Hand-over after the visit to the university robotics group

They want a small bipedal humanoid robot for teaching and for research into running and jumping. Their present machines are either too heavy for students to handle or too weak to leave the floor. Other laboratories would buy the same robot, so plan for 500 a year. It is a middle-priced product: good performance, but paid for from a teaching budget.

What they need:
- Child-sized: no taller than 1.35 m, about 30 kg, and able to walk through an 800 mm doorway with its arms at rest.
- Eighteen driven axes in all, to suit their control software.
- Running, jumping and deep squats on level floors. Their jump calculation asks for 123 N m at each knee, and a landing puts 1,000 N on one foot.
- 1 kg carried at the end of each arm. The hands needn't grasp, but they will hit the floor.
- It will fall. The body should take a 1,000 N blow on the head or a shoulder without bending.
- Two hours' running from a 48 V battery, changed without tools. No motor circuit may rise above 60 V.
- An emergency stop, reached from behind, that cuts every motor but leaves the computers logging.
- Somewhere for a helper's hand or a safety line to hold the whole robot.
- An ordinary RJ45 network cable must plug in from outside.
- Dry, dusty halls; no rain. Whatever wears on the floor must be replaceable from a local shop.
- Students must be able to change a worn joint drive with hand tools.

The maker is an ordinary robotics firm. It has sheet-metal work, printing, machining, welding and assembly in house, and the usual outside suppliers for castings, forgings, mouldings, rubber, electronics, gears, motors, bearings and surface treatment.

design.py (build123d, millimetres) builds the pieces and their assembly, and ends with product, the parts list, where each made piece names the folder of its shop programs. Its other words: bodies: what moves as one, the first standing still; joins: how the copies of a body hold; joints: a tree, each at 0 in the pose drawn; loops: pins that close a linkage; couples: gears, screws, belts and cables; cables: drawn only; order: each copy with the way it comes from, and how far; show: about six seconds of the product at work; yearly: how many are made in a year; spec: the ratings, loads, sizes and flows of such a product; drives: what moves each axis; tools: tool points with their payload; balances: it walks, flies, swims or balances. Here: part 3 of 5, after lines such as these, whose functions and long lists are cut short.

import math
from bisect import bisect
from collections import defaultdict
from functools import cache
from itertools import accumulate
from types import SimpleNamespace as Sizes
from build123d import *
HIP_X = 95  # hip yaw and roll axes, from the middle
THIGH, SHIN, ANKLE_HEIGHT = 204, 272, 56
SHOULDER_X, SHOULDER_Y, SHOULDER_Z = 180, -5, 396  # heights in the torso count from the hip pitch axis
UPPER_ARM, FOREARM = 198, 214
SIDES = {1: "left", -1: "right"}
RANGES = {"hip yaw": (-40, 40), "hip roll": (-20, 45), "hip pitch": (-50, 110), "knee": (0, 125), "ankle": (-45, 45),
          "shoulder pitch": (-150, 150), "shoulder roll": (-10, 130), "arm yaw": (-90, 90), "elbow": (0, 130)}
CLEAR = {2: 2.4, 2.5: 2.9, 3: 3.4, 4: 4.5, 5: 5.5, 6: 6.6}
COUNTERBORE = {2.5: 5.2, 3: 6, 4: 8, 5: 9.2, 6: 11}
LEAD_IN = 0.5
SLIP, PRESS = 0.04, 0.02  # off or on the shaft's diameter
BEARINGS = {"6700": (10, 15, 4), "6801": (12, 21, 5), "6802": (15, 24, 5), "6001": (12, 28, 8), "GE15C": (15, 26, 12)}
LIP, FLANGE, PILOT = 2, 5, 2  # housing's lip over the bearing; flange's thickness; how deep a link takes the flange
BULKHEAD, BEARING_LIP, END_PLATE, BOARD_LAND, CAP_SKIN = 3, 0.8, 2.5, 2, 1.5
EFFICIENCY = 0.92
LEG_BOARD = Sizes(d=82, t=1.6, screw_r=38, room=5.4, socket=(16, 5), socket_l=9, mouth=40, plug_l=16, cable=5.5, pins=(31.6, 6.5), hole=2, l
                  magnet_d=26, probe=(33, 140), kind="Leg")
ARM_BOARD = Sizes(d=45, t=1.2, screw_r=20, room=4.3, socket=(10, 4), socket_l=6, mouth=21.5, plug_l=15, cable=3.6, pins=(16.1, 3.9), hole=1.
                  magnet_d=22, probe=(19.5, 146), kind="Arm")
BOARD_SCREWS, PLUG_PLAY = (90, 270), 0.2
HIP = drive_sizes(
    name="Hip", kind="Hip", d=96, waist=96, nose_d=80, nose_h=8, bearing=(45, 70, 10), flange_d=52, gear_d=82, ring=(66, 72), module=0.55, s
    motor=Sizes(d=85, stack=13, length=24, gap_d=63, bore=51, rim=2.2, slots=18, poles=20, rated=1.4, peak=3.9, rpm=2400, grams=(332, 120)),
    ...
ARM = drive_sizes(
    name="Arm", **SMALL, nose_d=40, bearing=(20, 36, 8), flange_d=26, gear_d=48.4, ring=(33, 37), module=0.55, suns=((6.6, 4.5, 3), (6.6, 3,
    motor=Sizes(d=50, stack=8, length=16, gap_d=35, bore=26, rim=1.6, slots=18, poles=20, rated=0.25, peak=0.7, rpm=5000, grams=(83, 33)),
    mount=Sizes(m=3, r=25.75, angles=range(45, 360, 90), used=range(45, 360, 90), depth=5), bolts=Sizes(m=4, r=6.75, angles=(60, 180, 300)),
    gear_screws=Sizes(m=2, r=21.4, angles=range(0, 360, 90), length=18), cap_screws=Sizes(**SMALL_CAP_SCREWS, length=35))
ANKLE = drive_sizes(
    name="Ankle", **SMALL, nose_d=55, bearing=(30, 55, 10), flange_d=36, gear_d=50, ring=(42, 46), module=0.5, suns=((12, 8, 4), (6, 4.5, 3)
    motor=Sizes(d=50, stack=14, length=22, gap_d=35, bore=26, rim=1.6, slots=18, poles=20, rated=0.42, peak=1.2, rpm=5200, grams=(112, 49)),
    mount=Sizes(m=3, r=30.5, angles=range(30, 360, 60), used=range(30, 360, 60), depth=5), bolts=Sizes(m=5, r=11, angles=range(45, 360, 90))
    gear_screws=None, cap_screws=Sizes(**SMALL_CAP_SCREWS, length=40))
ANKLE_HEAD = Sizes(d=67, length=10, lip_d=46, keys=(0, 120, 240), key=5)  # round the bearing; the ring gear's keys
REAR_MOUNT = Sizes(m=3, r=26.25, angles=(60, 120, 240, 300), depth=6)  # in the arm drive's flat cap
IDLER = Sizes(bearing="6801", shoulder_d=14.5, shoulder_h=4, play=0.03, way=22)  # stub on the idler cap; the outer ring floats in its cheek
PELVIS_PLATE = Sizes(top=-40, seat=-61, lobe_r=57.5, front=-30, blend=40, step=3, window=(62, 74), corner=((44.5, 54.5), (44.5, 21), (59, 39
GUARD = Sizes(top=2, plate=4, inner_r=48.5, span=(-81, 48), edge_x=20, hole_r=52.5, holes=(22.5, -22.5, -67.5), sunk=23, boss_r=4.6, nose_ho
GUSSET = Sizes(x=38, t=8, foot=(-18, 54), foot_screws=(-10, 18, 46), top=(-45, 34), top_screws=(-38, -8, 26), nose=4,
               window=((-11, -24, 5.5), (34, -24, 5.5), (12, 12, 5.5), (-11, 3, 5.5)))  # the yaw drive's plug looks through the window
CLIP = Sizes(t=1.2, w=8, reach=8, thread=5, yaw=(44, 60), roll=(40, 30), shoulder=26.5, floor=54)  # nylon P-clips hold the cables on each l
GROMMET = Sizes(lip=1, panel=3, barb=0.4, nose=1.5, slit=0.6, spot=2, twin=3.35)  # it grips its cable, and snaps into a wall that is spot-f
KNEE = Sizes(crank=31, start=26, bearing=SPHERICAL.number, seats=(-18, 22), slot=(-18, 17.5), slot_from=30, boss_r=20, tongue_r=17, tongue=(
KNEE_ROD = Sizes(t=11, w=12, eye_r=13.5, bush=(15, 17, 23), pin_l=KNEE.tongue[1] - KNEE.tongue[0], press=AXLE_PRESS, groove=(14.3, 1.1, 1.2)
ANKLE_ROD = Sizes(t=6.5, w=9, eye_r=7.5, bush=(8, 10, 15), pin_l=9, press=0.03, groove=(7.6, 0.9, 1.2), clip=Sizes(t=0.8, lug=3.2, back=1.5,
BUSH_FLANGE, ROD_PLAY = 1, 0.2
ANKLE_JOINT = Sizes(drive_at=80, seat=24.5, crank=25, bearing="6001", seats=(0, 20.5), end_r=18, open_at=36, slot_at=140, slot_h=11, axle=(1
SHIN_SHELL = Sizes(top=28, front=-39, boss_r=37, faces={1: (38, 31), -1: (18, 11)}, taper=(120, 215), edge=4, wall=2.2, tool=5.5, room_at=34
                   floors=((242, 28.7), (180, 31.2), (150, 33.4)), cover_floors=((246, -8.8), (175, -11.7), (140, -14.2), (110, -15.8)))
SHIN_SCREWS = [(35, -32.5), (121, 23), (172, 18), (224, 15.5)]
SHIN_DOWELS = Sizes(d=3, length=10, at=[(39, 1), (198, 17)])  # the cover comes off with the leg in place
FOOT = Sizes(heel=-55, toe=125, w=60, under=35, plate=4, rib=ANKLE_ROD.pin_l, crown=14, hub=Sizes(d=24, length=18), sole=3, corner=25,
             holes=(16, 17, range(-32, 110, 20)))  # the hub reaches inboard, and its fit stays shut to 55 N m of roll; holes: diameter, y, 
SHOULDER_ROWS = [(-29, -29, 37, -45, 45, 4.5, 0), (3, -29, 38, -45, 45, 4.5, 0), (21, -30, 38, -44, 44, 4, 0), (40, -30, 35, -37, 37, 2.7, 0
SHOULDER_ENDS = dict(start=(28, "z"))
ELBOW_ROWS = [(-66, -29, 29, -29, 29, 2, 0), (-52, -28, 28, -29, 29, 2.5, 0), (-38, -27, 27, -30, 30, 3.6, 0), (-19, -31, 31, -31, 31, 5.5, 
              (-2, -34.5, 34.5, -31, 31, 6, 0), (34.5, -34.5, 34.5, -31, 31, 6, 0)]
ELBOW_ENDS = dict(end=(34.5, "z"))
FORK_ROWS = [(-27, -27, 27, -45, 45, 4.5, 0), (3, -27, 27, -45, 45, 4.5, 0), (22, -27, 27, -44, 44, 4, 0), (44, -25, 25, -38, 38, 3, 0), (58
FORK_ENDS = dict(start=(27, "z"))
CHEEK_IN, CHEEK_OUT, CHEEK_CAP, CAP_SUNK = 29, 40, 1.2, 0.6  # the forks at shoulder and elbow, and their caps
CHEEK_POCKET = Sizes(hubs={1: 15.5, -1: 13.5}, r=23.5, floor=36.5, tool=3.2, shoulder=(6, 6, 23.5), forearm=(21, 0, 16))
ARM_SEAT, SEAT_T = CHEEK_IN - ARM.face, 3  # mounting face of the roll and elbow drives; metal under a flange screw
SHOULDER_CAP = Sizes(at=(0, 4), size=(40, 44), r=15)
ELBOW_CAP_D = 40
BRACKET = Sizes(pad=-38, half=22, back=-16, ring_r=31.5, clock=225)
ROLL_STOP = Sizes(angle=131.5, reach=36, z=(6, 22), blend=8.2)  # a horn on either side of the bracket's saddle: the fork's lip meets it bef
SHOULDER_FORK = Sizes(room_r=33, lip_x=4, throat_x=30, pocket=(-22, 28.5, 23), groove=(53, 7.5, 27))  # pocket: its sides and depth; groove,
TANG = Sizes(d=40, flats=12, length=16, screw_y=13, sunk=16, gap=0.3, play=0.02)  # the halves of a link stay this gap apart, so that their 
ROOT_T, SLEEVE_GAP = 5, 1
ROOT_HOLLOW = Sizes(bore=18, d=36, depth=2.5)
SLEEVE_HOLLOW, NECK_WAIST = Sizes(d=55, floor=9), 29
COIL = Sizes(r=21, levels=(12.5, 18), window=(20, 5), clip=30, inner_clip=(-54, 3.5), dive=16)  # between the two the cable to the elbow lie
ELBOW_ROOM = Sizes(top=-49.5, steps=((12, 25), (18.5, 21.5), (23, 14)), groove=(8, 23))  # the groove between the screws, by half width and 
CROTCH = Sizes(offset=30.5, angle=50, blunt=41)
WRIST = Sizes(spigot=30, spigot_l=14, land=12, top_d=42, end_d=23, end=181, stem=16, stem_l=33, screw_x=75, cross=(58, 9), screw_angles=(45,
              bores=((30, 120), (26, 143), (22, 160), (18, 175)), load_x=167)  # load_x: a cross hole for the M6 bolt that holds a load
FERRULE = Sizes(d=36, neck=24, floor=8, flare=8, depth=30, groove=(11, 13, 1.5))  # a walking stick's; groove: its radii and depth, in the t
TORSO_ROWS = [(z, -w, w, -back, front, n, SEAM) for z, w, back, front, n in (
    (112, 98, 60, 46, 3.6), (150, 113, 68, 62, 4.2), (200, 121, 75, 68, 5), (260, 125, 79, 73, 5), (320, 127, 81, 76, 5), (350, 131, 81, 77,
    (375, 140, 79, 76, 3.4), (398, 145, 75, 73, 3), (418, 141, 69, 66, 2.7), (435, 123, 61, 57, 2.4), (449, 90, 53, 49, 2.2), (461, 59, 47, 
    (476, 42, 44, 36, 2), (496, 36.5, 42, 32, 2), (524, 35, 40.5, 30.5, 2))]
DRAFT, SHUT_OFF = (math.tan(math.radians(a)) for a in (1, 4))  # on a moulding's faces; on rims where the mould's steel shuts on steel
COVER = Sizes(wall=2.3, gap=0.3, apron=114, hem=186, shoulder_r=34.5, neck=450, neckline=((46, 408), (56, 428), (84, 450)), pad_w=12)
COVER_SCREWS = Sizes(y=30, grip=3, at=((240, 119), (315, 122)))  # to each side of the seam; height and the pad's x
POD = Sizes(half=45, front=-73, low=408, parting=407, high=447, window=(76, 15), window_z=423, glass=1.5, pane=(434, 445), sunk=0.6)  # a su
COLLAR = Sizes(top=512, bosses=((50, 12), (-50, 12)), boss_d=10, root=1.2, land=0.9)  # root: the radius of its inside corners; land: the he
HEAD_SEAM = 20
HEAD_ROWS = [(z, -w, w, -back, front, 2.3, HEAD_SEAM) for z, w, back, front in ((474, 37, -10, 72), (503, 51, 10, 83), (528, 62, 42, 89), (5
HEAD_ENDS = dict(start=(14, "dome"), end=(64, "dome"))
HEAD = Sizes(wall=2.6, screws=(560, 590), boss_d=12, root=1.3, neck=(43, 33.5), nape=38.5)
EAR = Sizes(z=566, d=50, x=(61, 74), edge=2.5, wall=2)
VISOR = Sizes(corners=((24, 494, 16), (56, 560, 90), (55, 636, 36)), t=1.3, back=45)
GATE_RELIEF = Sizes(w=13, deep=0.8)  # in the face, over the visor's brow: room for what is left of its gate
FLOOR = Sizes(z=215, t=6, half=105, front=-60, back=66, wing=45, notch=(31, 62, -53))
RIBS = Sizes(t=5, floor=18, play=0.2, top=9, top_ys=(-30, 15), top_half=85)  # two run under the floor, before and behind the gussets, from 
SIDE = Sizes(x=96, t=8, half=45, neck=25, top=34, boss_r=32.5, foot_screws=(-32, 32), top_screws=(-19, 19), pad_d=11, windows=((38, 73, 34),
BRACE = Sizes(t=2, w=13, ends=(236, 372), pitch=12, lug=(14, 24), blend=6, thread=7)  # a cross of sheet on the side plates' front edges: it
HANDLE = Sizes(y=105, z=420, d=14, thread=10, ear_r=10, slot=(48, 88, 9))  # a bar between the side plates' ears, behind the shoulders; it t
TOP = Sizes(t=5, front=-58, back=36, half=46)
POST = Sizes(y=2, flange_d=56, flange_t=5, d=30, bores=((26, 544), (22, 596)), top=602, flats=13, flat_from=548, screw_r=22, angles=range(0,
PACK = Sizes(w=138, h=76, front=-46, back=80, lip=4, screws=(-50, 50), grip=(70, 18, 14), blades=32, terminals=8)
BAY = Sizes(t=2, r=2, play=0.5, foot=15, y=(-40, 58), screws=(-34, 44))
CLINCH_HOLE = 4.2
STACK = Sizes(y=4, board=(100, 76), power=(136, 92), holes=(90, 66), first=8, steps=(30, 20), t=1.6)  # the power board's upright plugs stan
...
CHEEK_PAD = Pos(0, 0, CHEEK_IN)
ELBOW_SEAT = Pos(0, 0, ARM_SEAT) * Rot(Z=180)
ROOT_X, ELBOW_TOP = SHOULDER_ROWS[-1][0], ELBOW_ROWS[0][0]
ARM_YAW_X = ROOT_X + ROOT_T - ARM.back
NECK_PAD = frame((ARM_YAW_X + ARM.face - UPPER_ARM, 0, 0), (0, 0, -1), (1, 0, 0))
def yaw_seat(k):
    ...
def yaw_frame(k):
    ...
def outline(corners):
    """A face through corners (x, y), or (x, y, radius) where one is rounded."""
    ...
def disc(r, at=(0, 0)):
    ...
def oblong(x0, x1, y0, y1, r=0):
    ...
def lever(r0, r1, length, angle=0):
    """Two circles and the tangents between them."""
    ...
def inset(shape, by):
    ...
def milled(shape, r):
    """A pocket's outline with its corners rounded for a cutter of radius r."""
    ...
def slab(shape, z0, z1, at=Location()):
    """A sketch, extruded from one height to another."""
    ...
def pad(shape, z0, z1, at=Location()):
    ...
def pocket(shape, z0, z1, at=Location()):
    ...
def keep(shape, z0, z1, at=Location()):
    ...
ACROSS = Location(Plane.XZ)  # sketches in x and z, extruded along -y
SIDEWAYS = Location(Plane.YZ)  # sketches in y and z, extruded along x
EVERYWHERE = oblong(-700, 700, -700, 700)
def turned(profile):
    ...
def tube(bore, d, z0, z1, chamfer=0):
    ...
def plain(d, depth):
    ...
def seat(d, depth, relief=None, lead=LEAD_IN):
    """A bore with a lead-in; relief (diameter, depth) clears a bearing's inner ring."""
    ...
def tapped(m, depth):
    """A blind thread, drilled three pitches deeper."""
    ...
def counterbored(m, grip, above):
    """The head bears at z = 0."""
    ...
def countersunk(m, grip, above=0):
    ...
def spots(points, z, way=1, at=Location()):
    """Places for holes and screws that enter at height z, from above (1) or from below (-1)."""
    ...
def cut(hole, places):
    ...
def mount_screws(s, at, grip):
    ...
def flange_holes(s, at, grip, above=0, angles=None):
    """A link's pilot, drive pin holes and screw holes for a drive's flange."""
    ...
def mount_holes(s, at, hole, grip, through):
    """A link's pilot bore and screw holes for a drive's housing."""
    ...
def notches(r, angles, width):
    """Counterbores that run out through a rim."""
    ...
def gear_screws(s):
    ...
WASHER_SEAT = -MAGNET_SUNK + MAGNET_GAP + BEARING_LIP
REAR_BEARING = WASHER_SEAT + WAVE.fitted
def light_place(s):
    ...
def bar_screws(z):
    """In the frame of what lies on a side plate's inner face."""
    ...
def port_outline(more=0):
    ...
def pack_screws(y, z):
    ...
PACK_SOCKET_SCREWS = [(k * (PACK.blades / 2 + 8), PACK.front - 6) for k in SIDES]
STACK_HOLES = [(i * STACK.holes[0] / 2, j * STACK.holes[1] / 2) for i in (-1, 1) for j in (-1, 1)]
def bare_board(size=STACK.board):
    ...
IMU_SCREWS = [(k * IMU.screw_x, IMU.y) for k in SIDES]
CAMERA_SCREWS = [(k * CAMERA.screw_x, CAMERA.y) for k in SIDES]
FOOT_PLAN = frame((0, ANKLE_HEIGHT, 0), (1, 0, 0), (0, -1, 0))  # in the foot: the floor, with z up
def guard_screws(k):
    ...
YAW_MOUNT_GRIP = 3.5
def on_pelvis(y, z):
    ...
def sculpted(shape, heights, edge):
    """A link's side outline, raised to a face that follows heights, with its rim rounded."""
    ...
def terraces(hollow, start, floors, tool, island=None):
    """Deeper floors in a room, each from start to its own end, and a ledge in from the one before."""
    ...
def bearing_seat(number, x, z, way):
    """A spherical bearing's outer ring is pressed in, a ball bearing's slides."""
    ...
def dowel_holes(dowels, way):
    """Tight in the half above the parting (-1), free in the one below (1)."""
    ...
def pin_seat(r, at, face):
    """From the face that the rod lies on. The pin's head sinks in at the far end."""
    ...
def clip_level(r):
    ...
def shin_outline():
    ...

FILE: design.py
def shin_half(way):
    s, (top, foot) = SHIN_SHELL, SHIN_SHELL.faces[way]
    return sculpted(shin_outline(), [(0, way * top), (s.taper[0], way * top, 300), (s.taper[1], way * foot, 300), (300, way * foot)], s.edge)


def knee_lever():
    return lever(KNEE.tongue_r - 1, KNEE.pin_boss, KNEE.crank, 180 + KNEE.start)


def shin_tongue():
    """With the lever for the knee's rod; it blends into the shin's outline with the cutter's radius."""
    r, top = KNEE.tongue_r, SHIN_SHELL.top
    tongue = disc(r) + [outline([(0, -r), (top + 2, -r), (top + 30, r), (0, r)]), knee_lever()]
    return milled(tongue + shin_outline(), -SHIN_SHELL.tool) & oblong(-60, 60, -60, 60)


@cache
def shin_room():
    s = SHIN_SHELL
    ends = outline([(s.room_at, -60), (SHIN - ANKLE_JOINT.end_r - 2, -60), (SHIN - ANKLE_JOINT.end_r - 2, 60), (s.room_at + 30, 60), (s.room_at + 6, -10)])
    return milled((inset(shin_outline(), s.wall) & ends) - [disc(4.5, p) for p in SHIN_SCREWS + SHIN_DOWELS.at[1:]], s.tool)


SHIN_SCREW_GRIP = 5


@cache
def make_left_shin():
    a, s, wall = ANKLE_JOINT, SHIN_SHELL, ANKLE_JOINT.seat - ANKLE.nose_h
    with BuildPart() as part:
        add(shin_half(1))
        pad(shin_tongue(), 0, KNEE.tongue[1])
        pad(knee_lever(), KNEE.tongue[0], 0)
        pad(disc(s.collar[0], (a.drive_at, 0)), wall, s.collar[1])
        pocket(shin_room(), 0, wall)
        terraces(shin_room(), a.drive_at + s.collar[0] + 0.5, s.floors, s.tool)
        pocket(oblong(SHIN - a.open_at, SHIN + 40, -60, 60), 0, a.seats[1])
        pocket(oblong(a.slot_at, SHIN, -60, -12, s.tool), 0, a.slot_h)  # the rod comes out in front
        pocket(disc(ANKLE_HEAD.d / 2 + 0.3, (a.drive_at, 0)), a.seat, 60)
        mount_holes(ANKLE, ANKLE_SEAT, countersunk(3, ANKLE.nose_h), ANKLE.nose_h, ANKLE.lip)
        pocket(disc(ANKLE_HEAD.lip_d / 2, (a.drive_at, 0)), wall, a.seat)
        bearing_seat(a.bearing, SHIN, a.seats[1], -1)
        cut(seat(KNEE.axle[1], KNEE.tongue[1] - KNEE.tongue[0]), spots([(0, 0)], KNEE.tongue[0], -1))
        pin_seat(KNEE_ROD, polar(KNEE.crank, 180 + KNEE.start), KNEE.tongue[1])
        dowel_holes(SHIN_DOWELS, -1)
        cut(tapped(3, 8), spots(SHIN_SCREWS, 0, -1))
    return part.part


def make_right_shin():
    return mirror(make_left_shin(), Plane.XZ)


@cache
def make_left_shin_cover():
    a, s = ANKLE_JOINT, SHIN_SHELL
    with BuildPart() as part:
        add(shin_half(-1))
        terraces(shin_room(), 0, s.cover_floors, s.tool)
        bearing_seat(a.bearing, SHIN, a.seats[0], 1)
        cut(counterbored(3, SHIN_SCREW_GRIP, 20), spots(SHIN_SCREWS, -SHIN_SCREW_GRIP, -1))
        dowel_holes(SHIN_DOWELS, 1)
    return part.part


def make_right_shin_cover():
    return mirror(make_left_shin_cover(), Plane.XZ)


def foot_plan():
    return oblong(FOOT.heel, FOOT.toe, -FOOT.w / 2, FOOT.w / 2, FOOT.corner)


@cache
def make_left_foot():
    f, top = FOOT, FOOT.under - FOOT.plate
    with BuildPart() as part:
        pad(foot_plan(), ANKLE_HEIGHT - f.under, ANKLE_HEIGHT - top, FOOT_PLAN)
        rib = outline([(f.heel, top), (f.heel, top - 1), (-17, 12, 20), (-9, -f.crown, 11), (ANKLE_JOINT.crank + 8, -9, 8), (48, 16, 25), (f.toe, top - 1), (f.toe, top)])
        pad(rib, -f.rib / 2, f.rib / 2)
        inboard = f.rib / 2 - f.hub.length
        pad(disc(f.hub.d / 2), inboard, 0)
        d, y, xs = f.holes
        cut(plain(d, f.plate), spots([(x, k * y) for x in xs for k in SIDES], ANKLE_HEIGHT - top, 1, FOOT_PLAN))
        cut(seat(ANKLE_JOINT.axle[1], f.hub.length), spots([(0, 0)], f.rib / 2) + spots([(0, 0)], inboard, -1))
        pin_seat(ANKLE_ROD, (ANKLE_JOINT.crank, 0), f.rib / 2)
    return part.part


def make_right_foot():
    return mirror(make_left_foot(), Plane.XY)


def make_sole():
    with BuildPart() as part:
        pad(foot_plan(), 0, FOOT.sole)
    return part.part


# ================================================================ arms
def make_shoulder_bracket():
    b, top, s, seat_r = BRACKET, ARM_SEAT + ARM.nose_h, ROLL_STOP, ARM.d / 2 + 0.4
    heel, tip = (Vector(SHOULDER_FORK.lip_x, y).rotate(Axis.Z, s.angle) for y in (ARM.d / 3, s.reach))  # on the lip's face
    root = (-b.half, tip.Y - (b.half + tip.X) * math.tan(math.radians(s.angle)), s.blend)
    side = [(heel.X, heel.Y), (tip.X, tip.Y), root, (-b.half, b.pad)]
    horns = outline(side + [(-x, *rest) for x, *rest in side[::-1]]) - disc(seat_r)
    with BuildPart() as part:
        pad(oblong(-b.half, b.half, b.pad, -20) - disc(seat_r), b.back, ARM_SEAT)
        pad(horns, *s.z)
        pad(horns & disc(b.ring_r), s.z[1], ARM_SEAT)
        pad(disc(b.ring_r) + oblong(-b.half, b.half, b.pad, 0), ARM_SEAT, top)
        mount_holes(ARM, Pos(0, 0, ARM_SEAT) * Rot(Z=b.clock), countersunk(3, ARM.nose_h), ARM.nose_h, ARM.nose_h)
        flange_holes(ARM, BRACKET_PAD, SEAT_T, 8)
    return part.part


def tang_screws(x, z):
    return spots([(x, k * TANG.screw_y) for k in SIDES], z, -1)


def tang_pocket(x0, x1):
    """A half lies on the tang's flat, and not on the other half."""
    pocket(oblong(x0, x1, -TANG.d / 2 - TANG.play, TANG.d / 2 + TANG.play, 3.2), -TANG.flats, TANG.flats)
    pocket(EVERYWHERE, -TANG.gap / 2, TANG.gap / 2)


def tang_holes(x, way):
    if way > 0:
        cut(tapped(4, 8), tang_screws(x, TANG.flats))
    else:
        cut(counterbored(4, TANG.sunk - TANG.flats, 30), tang_screws(x, -TANG.sunk))


def cheek(way, reach):
    """The drive's flange carries the cheek above z = 0, its idler stub the one below. Its pocket reaches to a second circle (x, y, radius)."""
    p, (x, y, r) = CHEEK_POCKET, reach
    pocket(lever(p.r, r, math.hypot(x, y), math.degrees(math.atan2(y, x))) - disc(p.hubs[way]), way * CHEEK_IN, way * p.floor)
    if way > 0:
        flange_holes(ARM, CHEEK_PAD, SEAT_T, 10)
    else:
        d, outer, width = BEARINGS[IDLER.bearing]
        cut(seat(outer + IDLER.play, width + 0.5, (outer - 4, 0.8)), spots([(0, 0)], -CHEEK_IN))


def shoulder_cap_outline(play=0):
    (x, y), (w, h) = SHOULDER_CAP.at, SHOULDER_CAP.size
    return oblong(x - w / 2 - play, x + w / 2 + play, y - h / 2 - play, y + h / 2 + play, SHOULDER_CAP.r + play)


def shoulder_clip(k):
    return frame((CLIP.shoulder, 0, -CHEEK_OUT), -k * Y, -Z)


@cache
def shoulder_fork(way):
    f = SHOULDER_FORK
    with BuildPart() as part:
        add(body(SHOULDER_ROWS, side=way, draft=0, **SHOULDER_ENDS))
        pocket(EVERYWHERE, way * CHEEK_OUT, way * 60)
        pocket(disc(f.room_r) + outline([(-60, -60), (f.throat_x, -60), (f.throat_x, 0), (f.lip_x, 0), (f.lip_x, 60), (-60, 60)]), -CHEEK_IN, CHEEK_IN)
        pocket(oblong(10, ROOT_X - TANG.length - 1.5, *f.pocket[:2], 5.5), -f.pocket[2], f.pocket[2])
        pocket(oblong(10, f.groove[0], -f.groove[1], f.groove[1], 5.5), -f.groove[2], f.groove[2])
        tang_pocket(10, ROOT_X + 10)
        tang_holes(ROOT_X - TANG.length / 2, way)
        cheek(way, CHEEK_POCKET.shoulder)
        pocket(shoulder_cap_outline(0.2), way * (CHEEK_OUT - CAP_SUNK), way * 60)
        if way < 0:
            cut(tapped(3, CLIP.thread), [shoulder_clip(1)])
    return part.part


def make_left_shoulder_fork():
    return shoulder_fork(1)


def make_right_shoulder_fork():
    return mirror(shoulder_fork(1), Plane.XZ)


def make_left_shoulder_cover():
    return shoulder_fork(-1)

def make_right_shoulder_cover():
    return mirror(shoulder_fork(-1), Plane.XZ)


def make_shoulder_cap():
    with BuildPart() as part:
        pad(Pos(-SHOULDER_CAP.at[0], -SHOULDER_CAP.at[1]) * shoulder_cap_outline(), 0, CHEEK_CAP)
    return part.part


def make_elbow_cap():
    with BuildPart() as part:
        pad(disc(ELBOW_CAP_D / 2), 0, CHEEK_CAP)
    return part.part


def tang(z0, z1):
    """Two flats across x, with two cross holes."""
    pocket(Compound([oblong(k * TANG.flats, k * TANG.d, -TANG.d, TANG.d) for k in SIDES]), z0, z1)
    cut(plain(CLEAR[4], 2 * TANG.flats), spots([(k * TANG.screw_y, (z0 + z1) / 2) for k in SIDES], TANG.flats, 1, SIDEWAYS))


ROOT_GRIP = 2


def arm_root_profile():
    """z = 0 lies on the yaw drive's cap."""
    h, top = ROOT_HOLLOW, ROOT_T + TANG.length
    return [(h.d / 2, 0), (ARM.d / 2, 0, LEAD_IN), (ARM.d / 2, ROOT_T), (TANG.d / 2, ROOT_T), (TANG.d / 2, top, LEAD_IN), (h.bore / 2, top), (h.bore / 2, h.depth), (h.d / 2, h.depth)]


def make_arm_root():
    with BuildPart() as part:
        add(turned(arm_root_profile()))
        tang(ROOT_T, ROOT_T + TANG.length)
        pocket(notches(REAR_MOUNT.r, REAR_MOUNT.angles, 6.2), ROOT_GRIP, ROOT_T)
        cut(plain(CLEAR[3], ROOT_T), spots(ring(REAR_MOUNT.r, REAR_MOUNT.angles), ROOT_T))
    return part.part


SLEEVE_L = UPPER_ARM + ELBOW_TOP - SLEEVE_GAP - ARM_YAW_X
NECK_L = UPPER_ARM + ELBOW_TOP + TANG.length - ARM_YAW_X - ARM.face


def arm_sleeve_profile():
    h = SLEEVE_HOLLOW
    return [(ARM.nose_d / 2, 0, LEAD_IN), (ARM.d / 2, 0, LEAD_IN), (ARM.d / 2, SLEEVE_L / 2), (ARM.d / 2 - 0.6, SLEEVE_L, LEAD_IN), (h.d / 2, SLEEVE_L, LEAD_IN), (h.d / 2, h.floor),
            (TANG.d / 2 + 1, h.floor), (TANG.d / 2 + 1, ARM.nose_h), (ARM.nose_d / 2, ARM.nose_h)]


def sleeve_clip(k):
    """To either side of the window."""
    return Rot(Z=k * COIL.clip) * frame((ARM.d / 2, 0, COIL.levels[0] - CLIP.reach), Z, X)


def make_arm_sleeve():
    with BuildPart() as part:
        add(turned(arm_sleeve_profile()))
        cut(counterbored(3, ARM.nose_h, SLEEVE_L), mount_screws(ARM, Location(), ARM.nose_h))
        cut(tapped(3, CLIP.thread), [sleeve_clip(k) for k in SIDES])
        w, h = COIL.window
        pocket(oblong(-w / 2, w / 2, COIL.levels[0] - h / 2, COIL.levels[0] + h / 2, h / 2 - 0.1), ARM.d / 3, ARM.d, SIDEWAYS)
    return part.part


def elbow_neck_profile():
    waist, root = NECK_WAIST / 2, NECK_L - TANG.length
    return [(0, PILOT), (ARM.flange_d / 2, PILOT), (ARM.flange_d / 2, 0, LEAD_IN), (waist, 0, 0.3), (waist, root), (TANG.d / 2, root, LEAD_IN), (TANG.d / 2, NECK_L, LEAD_IN), (0, NECK_L)]


def neck_clip(k):
    """In the elbow's frame, on the tang's flat under the cover."""
    x, y = COIL.inner_clip
    return frame((x, k * y, -TANG.flats), -k * Y, -Z)


def make_elbow_neck():
    with BuildPart() as part:
        add(turned(elbow_neck_profile()))
        tang(NECK_L - TANG.length, NECK_L)
        flange_holes(ARM, Location(), SEAT_T, NECK_L)
        cut(plain(3, TANG.flats - ARM.bolts.r * cos(ARM.bolts.angles[0])), [NECK_PAD.inverse() * neck_clip(k) for k in SIDES])
    return part.part


def elbow_half(way):
    e, face = ELBOW_ROOM, ARM_SEAT + ARM.nose_h
    with BuildPart() as part:
        add(body(ELBOW_ROWS, side=way, draft=1, **ELBOW_ENDS))
        pocket(EVERYWHERE, way * face, way * 60)
        deep = ARM_SEAT if way > 0 else ARM_SEAT + ARM.back - 0.3
        pocket(disc(ARM.d / 2 + 0.3), 0, deep)
        for half, high in e.steps:
            pocket(oblong(e.top, 0, -half, half, 5.5), 0, way * min(high, abs(deep)))
        pocket(oblong(ELBOW_TOP - 10, 0, -e.groove[0], e.groove[0]), 0, way * e.groove[1])
        tang_pocket(ELBOW_TOP - 10, 0)
        tang_holes(ELBOW_TOP + TANG.length / 2, way)
        if way > 0:
            mount_holes(ARM, ELBOW_SEAT, countersunk(3, ARM.nose_h, 1), ARM.nose_h, ARM.nose_h)
        else:
            pocket(disc(IDLER.way / 2), -60, 0)
    return part.part


def make_elbow_housing():
    return elbow_half(1)


def make_elbow_cover():
    return elbow_half(-1)


FORK_END = FORK_ROWS[-1][0]
FORK_SCREW_GRIP, WRIST_SCREW_GRIP, SPIGOT_THREAD = 8, 2.5, 7


def fork_screws(z):
    return spots([(WRIST.cross[0], k * WRIST.cross[1]) for k in SIDES], z)


def spigot_screws(way):
    return [Pos(WRIST.screw_x, 0, 0) * Rot(X=a) * Pos(0, 0, WRIST.spigot / 2) for a in WRIST.screw_angles if way * cos(a) > 0]


def forearm_fork(way):
    c = CROTCH
    edge = lambda x: (x * sin(c.angle) - c.offset) / cos(c.angle)
    with BuildPart() as part:
        add(body(FORK_ROWS, side=way, draft=0, **FORK_ENDS))
        pocket(EVERYWHERE, way * CHEEK_OUT, way * 60)
        pocket(outline([(-60, -edge(90)), (90, -edge(90)), (c.blunt, -edge(c.blunt)), (c.blunt, edge(c.blunt)), (90, edge(90)), (-60, edge(90))]), -CHEEK_IN, CHEEK_IN)
        pad(disc((WRIST.spigot - SLIP) / 2) & oblong(-30, 30, 0, way * 30), FORK_END, FORK_END + WRIST.spigot_l, SIDEWAYS)
        cheek(way, CHEEK_POCKET.forearm)
        pocket(oblong(*WRIST.hollow[:2], -WRIST.hollow[2], WRIST.hollow[2], CHEEK_POCKET.tool), 0, way * WRIST.hollow[3])
        cut(tapped(3, SPIGOT_THREAD), spigot_screws(way))
        if way > 0:
            cut(counterbored(3, FORK_SCREW_GRIP, 30), fork_screws(FORK_SCREW_GRIP))
        else:
            cut(tapped(3, 9), fork_screws(0))
            pocket(disc(ELBOW_CAP_D / 2 + 0.2), -60, CAP_SUNK - CHEEK_OUT)
    return part.part


def make_inner_fork():
    return forearm_fork(1)


def make_outer_fork():
    return forearm_fork(-1)


def forearm_profile():
    """z runs along the forearm from the elbow's axis."""
    w, steps, end = WRIST, [], WRIST.bores[-1][1]
    for (d, z), (wider, before) in zip(w.bores[:0:-1], w.bores[-2::-1]):
        steps += [(d / 2, z), (d / 2, before)]
    return [(w.spigot / 2, FORK_END, LEAD_IN), (w.top_d / 2, FORK_END, LEAD_IN), (w.top_d / 2, FORK_END + w.land), (w.end_d / 2, w.end), (w.stem / 2, w.end), (w.stem / 2, w.end + w.stem_l, 1), (2.3, w.end + w.stem_l), (0, w.end + w.stem_l - 4),
            (0, end), *steps, (w.spigot / 2, w.bores[0][1])]


def wrist_screws():
    return [Pos(0, 0, WRIST.screw_x) * Rot(Z=a) * Rot(Y=90) * Pos(0, 0, WRIST.spigot / 2 + WRIST_SCREW_GRIP) for a in WRIST.screw_angles]


def make_forearm():
    with BuildPart() as part:
        add(turned(forearm_profile()))
        cut(counterbored(3, 5, 8), wrist_screws())
        cut(plain(CLEAR[6], WRIST.top_d), spots([(0, WRIST.load_x)], WRIST.top_d / 2, 1, SIDEWAYS))
    return part.part


def make_ferrule():
    """As pushed on: the end of the forearm's stem is the origin, and the mouth points up."""
    f, r = FERRULE, WRIST.stem / 2
    inner, outer, deep = f.groove
    with BuildPart() as part:
        add(turned([(0, -f.floor), (inner, -f.floor), (inner, deep - f.floor), (outer, deep - f.floor), (outer, -f.floor), (f.d / 2, -f.floor, 1), (f.d / 2, 0),
                    (f.neck / 2, f.flare), (f.neck / 2, f.depth, 0.5), (r, f.depth), (r, 0), (0, 0)]))
    return part.part


# ================================================================ frame
def on_sides(ys):
    return [(k * (SIDE.x + SIDE.t / 2), SHOULDER_Y + y) for k in SIDES for y in ys]


GUSSET_TOPS = [(k * GUSSET.x, y) for k in SIDES for y in GUSSET.top_screws]
UNDER_PACK = 0.3  # the pack slides over these screws' heads
BAY_HALF = PACK.w / 2 + BAY.play
BAY_SCREWS = [(k * (BAY_HALF + BAY.t + BAY.foot - 5), y) for k in SIDES for y in BAY.screws]
BAY_TOP = DECK + PACK.h + BAY.play + BAY.t
POST_SCREWS = [(x, POST.y + y) for x, y in ring(POST.screw_r, POST.angles)]


def floor_clip(k):
    return frame((k * CLIP.floor, FLOOR.notch[2], DECK - FLOOR.t / 2), -k * X, -Y)


def make_floor_plate():
    f, y = FLOOR, SHOULDER_Y
    right = [(f.half - 30, f.front, 6), (f.half, y - f.wing, 4), (f.half, y + f.wing, 4), (f.half - 30, f.back, 6)]
    with BuildPart() as part:
        pad(outline(right + [(-x, y, r) for x, y, r in right[::-1]]), f.z, DECK)
        for k in SIDES:
            pocket(oblong(k * 47, k * 74, -36, 24, 7) + oblong(k * 60, k * 94, -22, 14, 7) + oblong(k * 36, k * 70, 44, 58, 6), f.z, DECK)
            pocket(oblong(k * f.notch[0], k * f.notch[1], f.front - 20, f.notch[2], 5.5), f.z, DECK)  # the leg's harness passes here
        for y0, y1 in ((-40, -18), (18, 30), (44, 58)):
            pocket(oblong(-29, 29, y0, y1, 5.5), f.z, DECK)
        for face, way in zip(GUSSET.top, (-1, 1)):
            pad(oblong(-SIDE.x, SIDE.x, face + way * RIBS.play, face + way * (RIBS.play + RIBS.t), 1), f.z - RIBS.floor, f.z)
        cut(counterbored(4, 3.5, f.t), spots(on_sides(SIDE.foot_screws), DECK - 3.5, -1))
        cut(countersunk(5, f.t, UNDER_PACK), spots(GUSSET_TOPS, DECK - UNDER_PACK))
        cut(plain(3, f.t), spots(BAY_SCREWS + PACK_SOCKET_SCREWS + IMU_SCREWS, DECK))
        cut(tapped(3, 8), pack_screws(f.back, DECK - f.t / 2))
        cut(tapped(3, CLIP.thread), [floor_clip(k) for k in SIDES])
    return part.part


HANDLE_AT = (SHOULDER_Z - HANDLE.z, HANDLE.y - SHOULDER_Y)  # in the left side plate


BRACE_LEVELS = [z + i * BRACE.pitch / 2 for z in BRACE.ends for i in SIDES]
BRACE_SCREWS = [(k * (SIDE.x + SIDE.t / 2), z) for k in SIDES for z in BRACE_LEVELS]


def brace_threads(k):
    """In a side plate's front edge."""
    return spots([(SHOULDER_Z - z, SIDE.t / 2) for z in BRACE_LEVELS], k * SIDE.half, k, ACROSS)


def make_brace():
    """Drawn in the torso's x and z."""
    b, x = BRACE, SIDE.x + SIDE.t / 2
    (low, high), (w, h) = b.ends, b.lug
    rise = b.w / 2 * math.hypot(1, (high - low) / (2 * x))
    with BuildPart() as part:
        with BuildSketch() as cross:
            add([outline([(-k * x, low - rise), (k * x, high - rise), (k * x, high + rise), (-k * x, low + rise)]) for k in SIDES])
            add([oblong(k * (x + SIDE.t / 2 - w), k * (x + SIDE.t / 2), z - h / 2, z + h / 2, 2) for k in SIDES for z in b.ends])
            fillet([v for v in cross.vertices() if abs(v.X) < x / 2], b.blend)
        extrude(cross.sketch, amount=b.t)
        cut(plain(CLEAR[4], b.t), spots(BRACE_SCREWS, b.t))
    return part.part


@cache
def make_left_side_plate():
    s, foot, boss = SIDE, SHOULDER_Z - DECK, SHOULDER_SEAT.position.Z
    (ear_x, ear_y), r, (y0, y1, w) = HANDLE_AT, HANDLE.ear_r, HANDLE.slot
    with BuildPart() as part:
        pad(outline([(-s.top, -s.neck), (0, -s.half, 30), (foot, -s.half), (foot, s.half), (60, s.half, 60), (ear_x + r, s.half - 8, 10),
                     (ear_x + r, ear_y), (-s.top, ear_y)]) + disc(r, HANDLE_AT), 0, s.t)
        pocket(oblong(ear_x - w / 2, ear_x + w / 2, y0, y1, w / 2 - 0.1), 0, s.t)
        cut(plain(CLEAR[5], s.t), spots([HANDLE_AT], s.t))
        pad(disc(s.boss_r), 0, boss + ARM.nose_h)
        pocket(disc(ARM.d / 2 + 0.3), 0, boss)
        mount_holes(ARM, SHOULDER_SEAT, countersunk(3, ARM.nose_h), ARM.nose_h, ARM.nose_h)
        for x0, x1, half in s.windows:
            pocket(oblong(x0, x1, -half, half, 9), 0, s.t)
        for z, x in COVER_SCREWS.at:
            points = [(SHOULDER_Z - z, k * COVER_SCREWS.y) for k in SIDES]
            pad(Compound([disc(s.pad_d / 2, p) for p in points]), 0, x - s.x)
            cut(tapped(3, 8), spots(points, x - s.x))
        cut(tapped(3, 5.5), [Pos(s.bar_screws[0], 0, 0) * FLIP * p for p in bar_screws(0)])
        cut(tapped(4, 9.5), spots([(y, s.t / 2) for y in s.foot_screws], foot, 1, SIDEWAYS))
        cut(tapped(4, 6), spots([(y, s.t / 2) for y in s.top_screws], -s.top, -1, SIDEWAYS))
        cut(tapped(4, BRACE.thread), brace_threads(1))
    return part.part


def make_right_side_plate():
    return mirror(make_left_side_plate(), Plane.XZ)


def handle_ends(more=0):
    return [spots([(0, 0)], k * (SIDE.x + more), k)[0] for k in SIDES]


def make_handle():
    with BuildPart() as part:
        add(tube(0, HANDLE.d, -SIDE.x, SIDE.x, 0.3))
        cut(tapped(5, HANDLE.thread), handle_ends())
    return part.part


def make_top_plate():
    t, y, half = TOP, SHOULDER_Y, SIDE.x + SIDE.t
    right = [(t.half - 10, t.front, 6), (t.half + 8, y - 30, 20), (half, y - SIDE.neck, 4), (half, y + SIDE.neck, 4), (t.half + 10, t.back - 8, 20), (20, t.back, 20)]
    with BuildPart() as part:
        pad(outline(right + [(-x, y, r) for x, y, r in right[::-1]]), TOP_Z, TOP_Z + t.t)
        pad(Compound([oblong(-RIBS.top_half, RIBS.top_half, y0, y0 + RIBS.t, 1) for y0 in RIBS.top_ys]), TOP_Z - RIBS.top, TOP_Z)
        cut(seat(POST.d, t.t), spots([(0, POST.y)], TOP_Z + t.t))
        pocket(disc(SPEAKER.d / 2 - 5, SPEAKER.at), TOP_Z, TOP_Z + t.t)
        pocket(oblong(-90, -42, y - 14, y + 10, 8) + oblong(-38, 38, -45, -33, 5.5), TOP_Z, TOP_Z + t.t)
        cut(countersunk(4, t.t), spots(on_sides(SIDE.top_screws), TOP_Z + t.t))
        cut(countersunk(3, t.t), spots(CAMERA_SCREWS, TOP_Z + t.t))
        cut(plain(4, t.t), spots(POST_SCREWS, TOP_Z + t.t))
        cut(plain(3, t.t), spots(COLLAR.bosses, TOP_Z + t.t))
    return part.part


def neck_post_profile():
    p, z = POST, TOP_Z + TOP.t
    pilot, ((wide, step_z), (narrow, end)) = (p.d - SLIP) / 2, p.bores
    return [(wide / 2, z - p.pilot, LEAD_IN), (pilot, z - p.pilot, LEAD_IN), (pilot, z), (p.flange_d / 2, z), (p.flange_d / 2, z + p.flange_t, LEAD_IN), (p.d / 2, z + p.flange_t), (p.d / 2, p.top, 1),
            (0, p.top), (0, end), (narrow / 2, end), (narrow / 2, step_z), (wide / 2, step_z)]


def make_neck_post():
    p = POST
    with BuildPart() as part:
        add(turned(neck_post_profile()))
        cut(plain(CLEAR[4], p.flange_t), spots(ring(p.screw_r, p.angles), TOP_Z + TOP.t + p.flange_t))
        pocket(Compound([oblong(-p.d, p.d, k * p.flats, k * p.d) for k in SIDES]), p.flat_from, p.top)
        cut(plain(CLEAR[4], 2 * p.flats), spots([(0, z) for z in HEAD.screws], p.flats, 1, ACROSS))
    return part.part


BAY_WINDOW = Sizes(y=(-24, 42), z=(18, 60), r=8)


def make_pack_bay():
    """A hat of sheet over the pack; z = 0 is the floor plate's top."""
    b, x, top = BAY, BAY_HALF, BAY_TOP - DECK
    r, big, toe = b.r, b.r + b.t, BAY_HALF + BAY.t + BAY.foot
    outside = [(toe, b.t), (x + b.t, b.t, r), (x + b.t, top, big)]
    inside = [(x, top - b.t, r), (x, 0, big), (toe, 0)]
    across = lambda corners: [(-c[0], *c[1:]) for c in corners[::-1]]
    with BuildPart() as part:
        pad(outline(outside + across(outside) + across(inside) + inside), -b.y[1], -b.y[0], ACROSS)
        cut(plain(CLEAR[3], b.t), spots(BAY_SCREWS, b.t))
        cut(plain(CLINCH_HOLE, b.t), spots([(x, STACK.y + y) for x, y in STACK_HOLES], top))
        pocket(oblong(*BAY_WINDOW.y, *BAY_WINDOW.z, BAY_WINDOW.r), -toe, toe, SIDEWAYS)
    return part.part


def make_power_board():
    with BuildPart() as part:
        bare_board(STACK.power)
        for kind, names in XT_PORTS.items():
            cut(plain(XT[kind].hole, STACK.t), spots([(PORTS[name][0], PORTS[name][1] + k * XT[kind].pitch / 2) for name in names for k in SIDES], STACK.t))
        cut(plain(LEG_FUSES.peg, STACK.t), spots([(k * LEG_FUSES.x, y) for k in SIDES for y in LEG_FUSES.ys], STACK.t))
    return part.part


# ================================================================ covers
def boss(d, length):
    """A cone with its tip's face at z = 0; it widens upward by the draft."""
    return turned([(0, 0), (d / 2, 0), (d / 2 + length * DRAFT, length), (0, length)])


def moulded(outer, dents, rooms):
    """The cavity forms the outside with its dents, the core all that is cut from within."""
    with BuildPart() as part:
        add(outer)
        for cutter in (*dents, *rooms):
            add(cutter, mode=Mode.SUBTRACT)
    return part.part


@cache
def torso_skin(side=0, wall=0):
    return body(TORSO_ROWS, wall, side=side, at=UPRIGHT)


def leaning(z, way):
    """All above (1) or below (-1) a level that has draft from the seam."""
    y, rise = SHOULDER_Y, way * 150 * DRAFT
    return slab(outline([(y - 150, z + rise), (y, z), (y + 150, z + rise), (y + 150, z + way * 200), (y - 150, z + way * 200)]), -200, 200, SIDEWAYS)[0]


def drafted(shape, y0, y1, grow):
    """A prism from one y to another; shape(more) is its outline, which widens (1) or narrows (-1) on the way."""
    ends = [ACROSS * Pos(0, 0, -y) * shape(grow * abs(y - y0) * DRAFT).outer_wire() for y in (y0, y1)]
    return Solid.make_loft(ends, ruled=True)


def collar_zone(gap):
    """What the collar takes of the skin: the neck, and a bib in front."""
    def bib(more):
        (x0, z0), (x1, z1), (x2, z2) = [(x + gap + more, z - gap - more) for x, z in COVER.neckline]
        return outline([(x0, z0, 10), (x1, z1, 30), (x2, z2), (x2, 600), (-x2, 600), (-x2, z2), (-x1, z1, 30), (-x0, z0, 10)])

    return leaning(COVER.neck - gap, 1).fuse(drafted(bib, -90, SHOULDER_Y, 1))


def limb_openings(side):
    """For the shoulders and the hips, from side to side."""
    shoulders = slab(disc(COVER.shoulder_r, (SHOULDER_Y, SHOULDER_Z)), -200, 200, SIDEWAYS)
    y, z = on_pelvis(PELVIS_PLATE.lobe_r + 2, GUARD.top + 1)
    hips = [on_pelvis(-200, GUARD.top + 1), (y, z)] if side > 0 else [(-20, 0), (-20, z + (y + 20) * SHUT_OFF), (y, z)]
    return [*shoulders, *slab(outline(hips + [on_pelvis(PELVIS_PLATE.lobe_r + 2, -200)]), -200, 200, SIDEWAYS)]


def cover_openings(side):
    """All that is cut from the skin's front (1) or back (-1) half along the mould's pull."""
    openings = limb_openings(side)
    if side > 0:
        return openings + [collar_zone(COVER.gap), leaning(COVER.apron, -1)]
    (w, h), a = VENTS.size, ARM_CABLE_HOLE
    windows = [oblong(-PACK.w / 2 - 1.5, PACK.w / 2 + 1.5, FLOOR.z - 6, DECK + PACK.h + 1.5, 5), *(disc(b.hole / 2, (b.x, b.z)) for b in BUTTONS)]
    windows += [disc(a.d / 2, (k * a.x, a.z)) + oblong(k * a.x, k * 160, a.z - a.slot / 2, a.z + a.slot / 2) for k in SIDES]
    windows += [oblong(k * (SIDE.x - 0.7), k * (SIDE.x + SIDE.t + 0.7), HANDLE.z - HANDLE.ear_r - 0.7, HANDLE.z + HANDLE.ear_r + 0.7, 1) for k in SIDES]
    windows += [oblong(x - w / 2, x + w / 2, VENTS.z - h / 2, VENTS.z + h / 2, 1.9) for x in VENTS.xs]
    return openings + [leaning(COVER.neck - COVER.gap, 1), leaning(COVER.hem, -1), *slab(Compound(windows), -150, -15, ACROSS)]


def arm_cable_seats(less):
    h = ARM_CABLE_HOLE
    return Compound([disc(h.seat_d / 2 - less, (k * h.x, h.z)) for k in SIDES])


def cover_pads(side):
    """Lands inside the wall, which lie on the side plates' posts."""
    y0, y1, half = SHOULDER_Y - side * (COVER_SCREWS.y - 7), SHOULDER_Y - side * 90, COVER.pad_w / 2
    pads = [drafted(lambda more: oblong(k * (x + 0.1 - more / 2), k * 140, z - half - more, z + half + more), y0, y1, 1) for z, x in COVER_SCREWS.at for k in SIDES]
    if side < 0:
        pads += slab(Compound([disc(b.seat_d / 2, (b.x, b.z)) for b in BUTTONS]), -90, -BUTTON_SEAT[0], ACROSS)
        pads += slab(arm_cable_seats(0), -90, -ARM_CABLE_HOLE.seat, ACROSS)
        p, (w, h) = SERVICE_PORT, (size / 2 + 2.5 for size in SERVICE_PORT.size)
        pads += [drafted(lambda more: oblong(p.seat[0] - more / 2, 140, p.z - h - more, p.z + h + more), p.y - w, y1, 1)]
    return pads


def cover_screws(side):
    return [spots([(SHOULDER_Y - side * COVER_SCREWS.y, z)], k * (x + COVER_SCREWS.grip), k, SIDEWAYS)[0] for z, x in COVER_SCREWS.at for k in SIDES]


def port_opening(reach=140):
    p = SERVICE_PORT
    return slab(port_outline(), p.seat[0] - 1, reach, SIDEWAYS)[0].fuse(*slab(port_outline(p.rim + 0.2), p.seat[1], reach, SIDEWAYS))


def cover_facings(side):
    """What is formed from outside, below the skin: the chest's crease; the back's flat seats and its port."""
    if side > 0:
        p = CHEST_PANEL
        panel = outline([*p.corners, *((-c[0], *c[1:]) for c in p.corners[::-1])])
        lines = (panel - inset(panel, p.w)) & oblong(-200, 200, p.corners[0][1] + 2 * p.w, p.corners[-1][1] - 2 * p.w)
        return [line.cut(torso_skin(1, p.deep)) for line in slab(lines, 30, 100, ACROSS)]
    seats = slab(Compound([disc(b.seat_d / 2 - 2, (b.x, b.z)) for b in BUTTONS]), -90, -BUTTON_SEAT[1], ACROSS) + slab(arm_cable_seats(2), -90, -ARM_CABLE_HOLE.seat - GROMMET.panel, ACROSS)
    return seats + [port_opening()]


def cover_shapes(side):
    return torso_skin(side), cover_facings(side), [torso_skin(side, COVER.wall).cut(*cover_pads(side)), *cover_openings(side)]


def cover(side):
    with BuildPart() as part:
        add(moulded(*cover_shapes(side)))
        cut(countersunk(3, 6, 2), cover_screws(side))
    return part.part


def make_chest_cover():
    return cover(1)


def make_back_cover():
    return cover(-1)


def pod(wall):
    """The camera's hood; it is open below and narrows upward."""
    p, lean = POD, 50 * DRAFT
    front, half = p.front + wall, p.half - wall
    with BuildPart() as part:
        pad(outline([(front, p.low - 6), (-20, p.low - 6), (-20, p.high + 6 - wall), (front + 12, p.high - wall, 8), (front + 0.7 * lean, p.high - 12 - wall, 8)]), -60, 60, SIDEWAYS)
        keep(outline([(half, p.low - 6), (half - lean, p.high + 8), (lean - half, p.high + 8), (-half, p.low - 6)]), 0, 100, ACROSS)
    return part.part


COLLAR_GRIP = 3


def collar_window():
    """With a rebate for the glass, and the sunk pane."""
    w, h = POD.window
    window = lambda more: oblong(-w / 2 - more, w / 2 + more, POD.window_z - h / 2 - more, POD.window_z + h / 2 + more, 4 + more)
    pane = slab(oblong(-w / 2, w / 2, *POD.pane, 3), -POD.front - 15, 150, ACROSS)[0].cut(pod(POD.sunk))
    bridge = slab(oblong(-w / 4, w / 4, POD.window_z, sum(POD.pane) / 2), 10 - POD.front, 150, ACROSS)
    return slab(window(0), -POD.front - 4, 150, ACROSS)[0].fuse(*slab(window(2), -POD.front - POD.glass, 150, ACROSS), pane, *bridge)


def rounded_top(room, z, r):
    """Closes a round room that is cut off at a height, with an edge of radius r."""
    rim = room.faces().filter_by(GeomType.PLANE).sort_by(lambda f: abs(f.center().Z - z))[0].outer_wire()
    box = rim.bounding_box()
    return Solid.make_loft([Pos(0, 0, r * sin(a)) * rim.scale(1 - 2 * r * (1 - cos(a)) / box.size.X, box.center()) for a in (0, 20, 40, 60, 80, 90)])


def boss_roots(room):
    """The edges where the bosses' cones meet the inside of a shell."""
    on_skin = {e for f in room.faces().filter_by(GeomType.BSPLINE) for e in f.edges()}
    return [e for f in room.faces().filter_by(GeomType.CONE) for e in f.edges() if e in on_skin]


def collar_land():
    """What is taken off the rim behind the seam, where the shoulders' slope would run out to nothing."""
    level = Pos(0, SHOULDER_Y, COVER.neck) * Rot(X=math.degrees(math.atan(DRAFT)))
    plan = level.inverse() * (torso_skin() & level * Pos(0, 0, COLLAR.land) * EVERYWHERE).face()
    return slab(oblong(-120, 120, 0, 120) - Pos(0, 0, -COLLAR.land) * plan, 0, 2 * COLLAR.land, level)[0]


def collar_shapes():
    z, cove = TOP_Z + TOP.t, COLLAR.top - COVER.wall - COLLAR.root
    outer = (torso_skin().fuse(pod(0)) & slab(EVERYWHERE, POD.parting, COLLAR.top)[0]).solid()
    roof = outer.faces().filter_by(GeomType.PLANE).sort_by(Axis.Z)[-2]  # of the camera's hood, under the neck's top
    outer = outer.fillet(COLLAR.root, roof.edges().sort_by(SortBy.LENGTH)[-1:])
    lid = slab(EVERYWHERE - disc(POST.d / 2 + 0.5, (0, POST.y)), cove, 600)
    bosses = [Pos(*p, z) * boss(COLLAR.boss_d, 50) for p in COLLAR.bosses]
    inside = torso_skin(0, COVER.wall).fuse(pod(COVER.wall)).cut(*lid, *bosses).solid()
    inside = inside.fillet(COLLAR.root, boss_roots(inside)).fuse(rounded_top(inside, cove, COLLAR.root))
    below = slab(EVERYWHERE, 380, 470)[0].cut(collar_zone(0)).cut(*bosses)
    holes = [Pos(*p, z + COLLAR_GRIP) * plain(CLEAR[3], COLLAR_GRIP + 1) for p in COLLAR.bosses]
    return outer, [collar_window(), collar_land(), *(Pos(*p, z + COLLAR_GRIP) * boss(COUNTERBORE[3], 50) for p in COLLAR.bosses)], [inside, below, *holes]


def make_collar():
    return moulded(*collar_shapes())


@cache
def head_skin(side, wall=0):
    return body(HEAD_ROWS, wall, side=side, at=UPRIGHT, **HEAD_ENDS)


def visor_zone(gap=0):
    def shape(more):
        right = [(x + gap + more, z + (gap + more) * (z - 560) / 70, r + gap + more) for x, z, r in VISOR.corners]
        return outline(right + [(-x, z, r) for x, z, r in right[::-1]])

    return drafted(shape, -100, 1 - VISOR.back, -1)


def ear_place(k):
    return spots([(-HEAD_SEAM, EAR.z)], k * EAR.x[1], -k, SIDEWAYS)[0]


def ear_seats(play):
    return [ear_place(k) * boss(EAR.d + play, 20) for k in SIDES]


HEAD_SCREW_GRIP, INSERT_GRIP = 3, HEAD_SEAM + POST.y - POST.flats


def on_flat(side, more=0):
    """The head's screws, on the neck post's front (1) or back (-1) flat; z points away from the post."""
    return spots([(0, z) for z in HEAD.screws], side * (POST.flats + more) - POST.y, side, ACROSS)


def face_shapes():
    """The bosses are cored from under the visor."""
    skin = head_skin(1).fuse(*(p * boss(HEAD.boss_d - 1, INSERT_GRIP + 1) for p in on_flat(1)))
    neck = Pos(0, SHOULDER_Y) * Face(Wire(Edge.make_ellipse(*HEAD.neck)))
    inside = head_skin(1, HEAD.wall).cut(*(p * boss(HEAD.boss_d - 1, 90) for p in on_flat(1)))
    brow, g = VISOR.corners[-1][1], GATE_RELIEF
    relief = drafted(lambda more: oblong(-g.w / 2 - more, g.w / 2 + more, brow - 10, brow + 0.2 + g.deep + more, 1), -100, -VISOR.back, -1)
    dents = [visor_zone(0.2).fuse(relief).cut(head_skin(1, VISOR.t)), *(p * boss(6.5, 90) for p in on_flat(1, INSERT_GRIP))]
    return skin, dents, [inside, *ear_seats(0.1), *slab(neck, 470, 500), *(p * FLIP * boss(4.7, INSERT_GRIP + 1) for p in on_flat(1, INSERT_GRIP))]


def make_face():
    return moulded(*face_shapes())


def skull_shapes():
    nape = drafted(lambda more: oblong(-HEAD.nape - more, HEAD.nape + more, 450, COLLAR.top + 2 + more, 6 + more), 60, -HEAD_SEAM - 1, 1)
    inside = head_skin(-1, HEAD.wall).cut(*(p * boss(HEAD.boss_d + 1, 70) for p in on_flat(-1))).solid()
    inside = inside.fillet(HEAD.root, boss_roots(inside))
    dents = [p * boss(COUNTERBORE[4], 70) for p in on_flat(-1, HEAD_SCREW_GRIP)]
    return head_skin(-1), dents, [inside, *ear_seats(0.6), nape, *(p * plain(CLEAR[4], HEAD_SCREW_GRIP + 1) for p in on_flat(-1, HEAD_SCREW_GRIP))]


def make_skull():
    return moulded(*skull_shapes())


def visor_shapes():
    front = slab(EVERYWHERE, VISOR.back, 120, ACROSS)[0]
    return head_skin(1) & front, [], [head_skin(1, VISOR.t), front.cut(visor_zone())]


def make_visor():
    return moulded(*visor_shapes())


def ear_shapes():
    """A cup whose outer face lies at z = 0."""
    depth, r, w = EAR.x[1] - EAR.x[0], EAR.d / 2, EAR.wall
    outer = turned([(0, 0), (r, 0, EAR.edge), (r + depth * DRAFT, depth), (0, depth)])
    return outer, [], [turned([(0, w), (r - w, w, EAR.edge / 2), (r - w + depth * DRAFT, depth + w), (0, depth + w)])]


def make_ear():
    return moulded(*ear_shapes())


# ================================================================ where the pieces go, and in what order
PLACES, BODIES = defaultdict(list), defaultdict(list, torso=[])

JOINS, JOINTS, LOOPS, COUPLES, DRIVES, HOUSINGS = [], [], [], [], [], {}


def listed(v):
    return [round(c, 4) for c in v]


def toward(at, way):
    """A direction of the frame at, in the robot."""
    return listed((at * Pos(way)).position - at.position)


def put(name, link, *places):
    """Enters copies of a piece, and gives their names."""
    copies = [f"{name}-{len(PLACES[name]) + i + 1}" for i in range(len(places))]
    PLACES[name] += places
    BODIES[link] += copies
    return copies


def join(copies, other, how):
    JOINS.extend([copy, other[0], how] for copy in copies)
    return copies


def step(copies, at, way, travel=60):
    return {"put": copies, "from": toward(at, way), "travel": travel}


def detour(copies, at, *moves):
    return {"put": copies, "path": [toward(at, move) for move in moves]}


def group(name, steps, at, way, travel=60):
    """Built aside, then put as one."""
    return [{"group": name, "steps": steps}, step(["@" + name], at, way, travel)]


def screws(name, link, at, places, travel=60):
    return step(put(name, link, *(at * p for p in places)), at * places[0], Z, travel)


def bearing(number, at, inner, outer):
    return put(f"Bearing {number} inner ring", inner, at), put(f"Bearing {number} outer ring", outer, at)


def hinge(name, on, moves, at, way, span=None, pose=0):
    JOINTS.append({"name": name, "type": "hinge", "on": on, "moves": moves, "at": listed(at.position), "axis": toward(at, way)})
    if span:
        JOINTS[-1]["range"] = [a - pose for a in RANGES[span]]


def drive(s, joint, fixed, moving, at, pad_at, sense, crank=None, idler=False):
    """One joint drive with its housing at `at` and its flange under pad_at; sense is the joint's way about the drive's z."""
    out, rear, rotor = pad_at * Pos(0, 0, -s.face), at * Pos(0, 0, s.end), joint + " rotor"
    width, small = BEARINGS[s.rotor_bearing][2], s.board.kind
    on_board = rear * Pos(0, 0, -END_PLATE - BOARD_LAND) * FLIP
    mouth = on_board * Pos(s.board.mouth, 0, s.board.t)
    case, shell = put(f"{s.name} housing", fixed, at), put(f"{s.name} motor housing", fixed, at)
    outer, inner = put(f"{s.name} output bearing outer ring", fixed, at), put(f"{s.name} output bearing inner ring", moving, out)
    carrier = put(f"{s.name} carrier", moving, out)
    wall, plate = put(f"{s.name} bulkhead", fixed, at), put(f"{s.kind} end plate", fixed, rear)
    stator = join(put(f"{s.name} stator", fixed, at), shell, "glue")
    shaft = put(f"{s.name} rotor shaft", rotor, at)
    magnets = join(put(f"{s.name} rotor", rotor, at), shaft, "glue")
    sun = join(put(f"{s.name} sun", rotor, at), shaft, "press")
    front = bearing(s.rotor_bearing, at * Pos(0, 0, s.wall - BEARING_LIP - width), rotor, fixed)
    back = bearing(s.rotor_bearing, rear * Pos(0, 0, REAR_BEARING), rotor, fixed)
    for copies, holder in ((outer, case), (inner, carrier), (front[0] + back[0], shaft)):
        join(copies, holder, "press")
    board = put(f"{small} driver board", fixed, on_board)
    socket = join(put(f"{small} socket", fixed, mouth), board, "solder")
    gear, lid, cap_ = s.gear_screws, s.cap_screws, put("Idler cap" if idler else f"{s.kind} drive cap", fixed, rear)
    capping = [step(cap_, at, -Z)]
    if idler:  # its bearing is pressed on while the cap is loose, with an anvil under the stub
        stub = bearing(IDLER.bearing, at * Pos(0, 0, s.back - IDLER.shoulder_h - BEARINGS[IDLER.bearing][2]), fixed, moving)
        capping = group(joint + " cap", [{"put": cap_}, step(join(stub[0], cap_, "press") + stub[1], at, -Z)], at, -Z)
    steps = [
        {"put": case}, step(outer + inner, at, Z if s is ANKLE else -Z), step(carrier, at, -Z, 80),
        step(put(f"{s.name} flange", moving, out), at, Z, 20),
        screws("Sunk screw M{}x{}".format(*s.centre), moving, out, [Pos(0, 0, s.lip + FLANGE)]),
        step(join(put(f"{s.name} ring gear", fixed, at), case, "glue"), at, -Z), step(wall, at, -Z),  # medium retaining compound, which lets go by hand tools, fills the ring's play
        *([screws(f"Sunk screw M{gear.m}x{gear.length}", fixed, at, gear_screws(s), 70)] if gear else []),
        *group(joint + " motor housing", [{"put": shell}, step(stator, at, -Z)], at, -Z),
        *group(rotor, [{"put": shaft}, step(magnets, at, -Z), step(front[0] + front[1], at, Z), step(back[0] + back[1], at, -Z), step(sun, at, Z)], at, -Z),
        step(put(f"{small} wave washer", fixed, rear * Pos(0, 0, WASHER_SEAT)), at, -Z), step(plate, at, -Z),
        step(join(put(f"{s.kind} ring magnet", rotor, rear), shaft, "glue"), at, -Z), step(join(put(f"{s.name} stem magnet", moving, out), carrier, "glue"), at, -Z, 70),
        *([step(join(put("Bridge thermal pad", fixed, rear), plate, "glue"), at, -Z)] if s.board is ARM_BOARD else []),  # by its adhesive side
        *group(joint + " board", [{"put": board}, step(socket, at, -Z)], at, -Z),
        screws("Screw M2x5", fixed, on_board, spots(ring(s.board.screw_r, BOARD_SCREWS), s.board.t)),
        *capping, *([step(join(put("Light pipe", fixed, rear * light_place(s)), cap_, "press"), at, -Z, 20)] if s.board is LEG_BOARD else []),
        screws(f"Screw M{lid.m}x{lid.length}", fixed, at, spots(ring(lid.r, lid.angles), s.back + lid.sunk, -1)),
        step(join(put(f"{small} plug", fixed, mouth), socket, "press"), at, X, 40)]  # it latches
    hinge(rotor, fixed, rotor, at, Z * sense)
    COUPLES.append({"follows": rotor, "drive": crank or joint, "ratio": s.ratio, "between": sun + carrier, "unit": True})
    gain = s.ratio * EFFICIENCY
    DRIVES.append({"joint": joint, "by": stator + magnets, "rated": int(s.motor.rated * gain), "peak": int(s.motor.peak * gain), "speed": int(s.motor.rpm * 6 / s.ratio), "brake": False})
    HOUSINGS[joint] = Sizes(s=s, link=fixed, at=at, plug=mouth * Pos(s.board.plug_l, 0, s.board.socket[1] / 2))
    return {"group": joint + " drive", "steps": steps}


def mounted(built, at, travel=80):
    """A drive goes into its seat flange first."""
    return [built, step(["@" + built["group"]], at, -Z, travel)]


def rod_end(r, name, link, holder, eye, rod_link, rod_copy, own_pin=False):
    """The steps for the pin in a lever, the bush in the rod's eye and the circlip; eye lies on the lever's face, with z toward the rod."""
    pin = holder if own_pin else join(put(f"{name} pin", link, eye), holder, "press")
    bush = join(put(f"{name} bush", rod_link, eye * Pos(0, 0, BUSH_FLANGE) * FLIP), rod_copy, "press")
    clip = join(put(f"{name} circlip", link, eye * Pos(0, 0, clip_level(r) + 0.05)), pin, "snap")
    return Sizes(pin=step(pin, eye, -Z, 40), bush=step(bush, eye, -Z, 20), clip=step(clip, eye, Z, 20))


def dowelled(dowels, link, at, k, half):
    places = spots([(x, k * y) for x, y in dowels.at], -dowels.length / 2)
    return step(join(put(f"Dowel {dowels.d}x{dowels.length}", link, *(at * p for p in places)), half, "press"), at, -Z, 20)


def clipped(board, link, at):
    """The steps for a cable's clip and its screw."""
    return [step(put(f"{board.kind} cable clip", link, at), at, Z, 20), screws("Button screw M3x6", link, at, spots([(0, 0)], 2 * CLIP.t), 20)]


def yaw_drive(k):
    side, seat_at = SIDES[k], TORSO * PELVIS * yaw_seat(k)
    built = drive(HIP, f"{side} hip yaw", "torso", f"{side} yaw link", seat_at * Rot(Z=90 + 90 * k), yaw_frame(k) * YAW_PAD, -k)
    hinge(f"{side} hip yaw", "torso", f"{side} yaw link", yaw_frame(k), Z * k, "hip yaw")
    at = TORSO * PELVIS
    return [*mounted(built, seat_at), screws("Screw M4x10", "torso", seat_at, mount_screws(HIP, Location(), YAW_MOUNT_GRIP)),
            step(put(f"{side.title()} hip guard", "torso", at * Pos(k * HIP_X, 0, 0)), at, Z),
            screws("Screw M3x25", "torso", at, spots(guard_screws(k), GUARD.top - GUARD.sunk))]
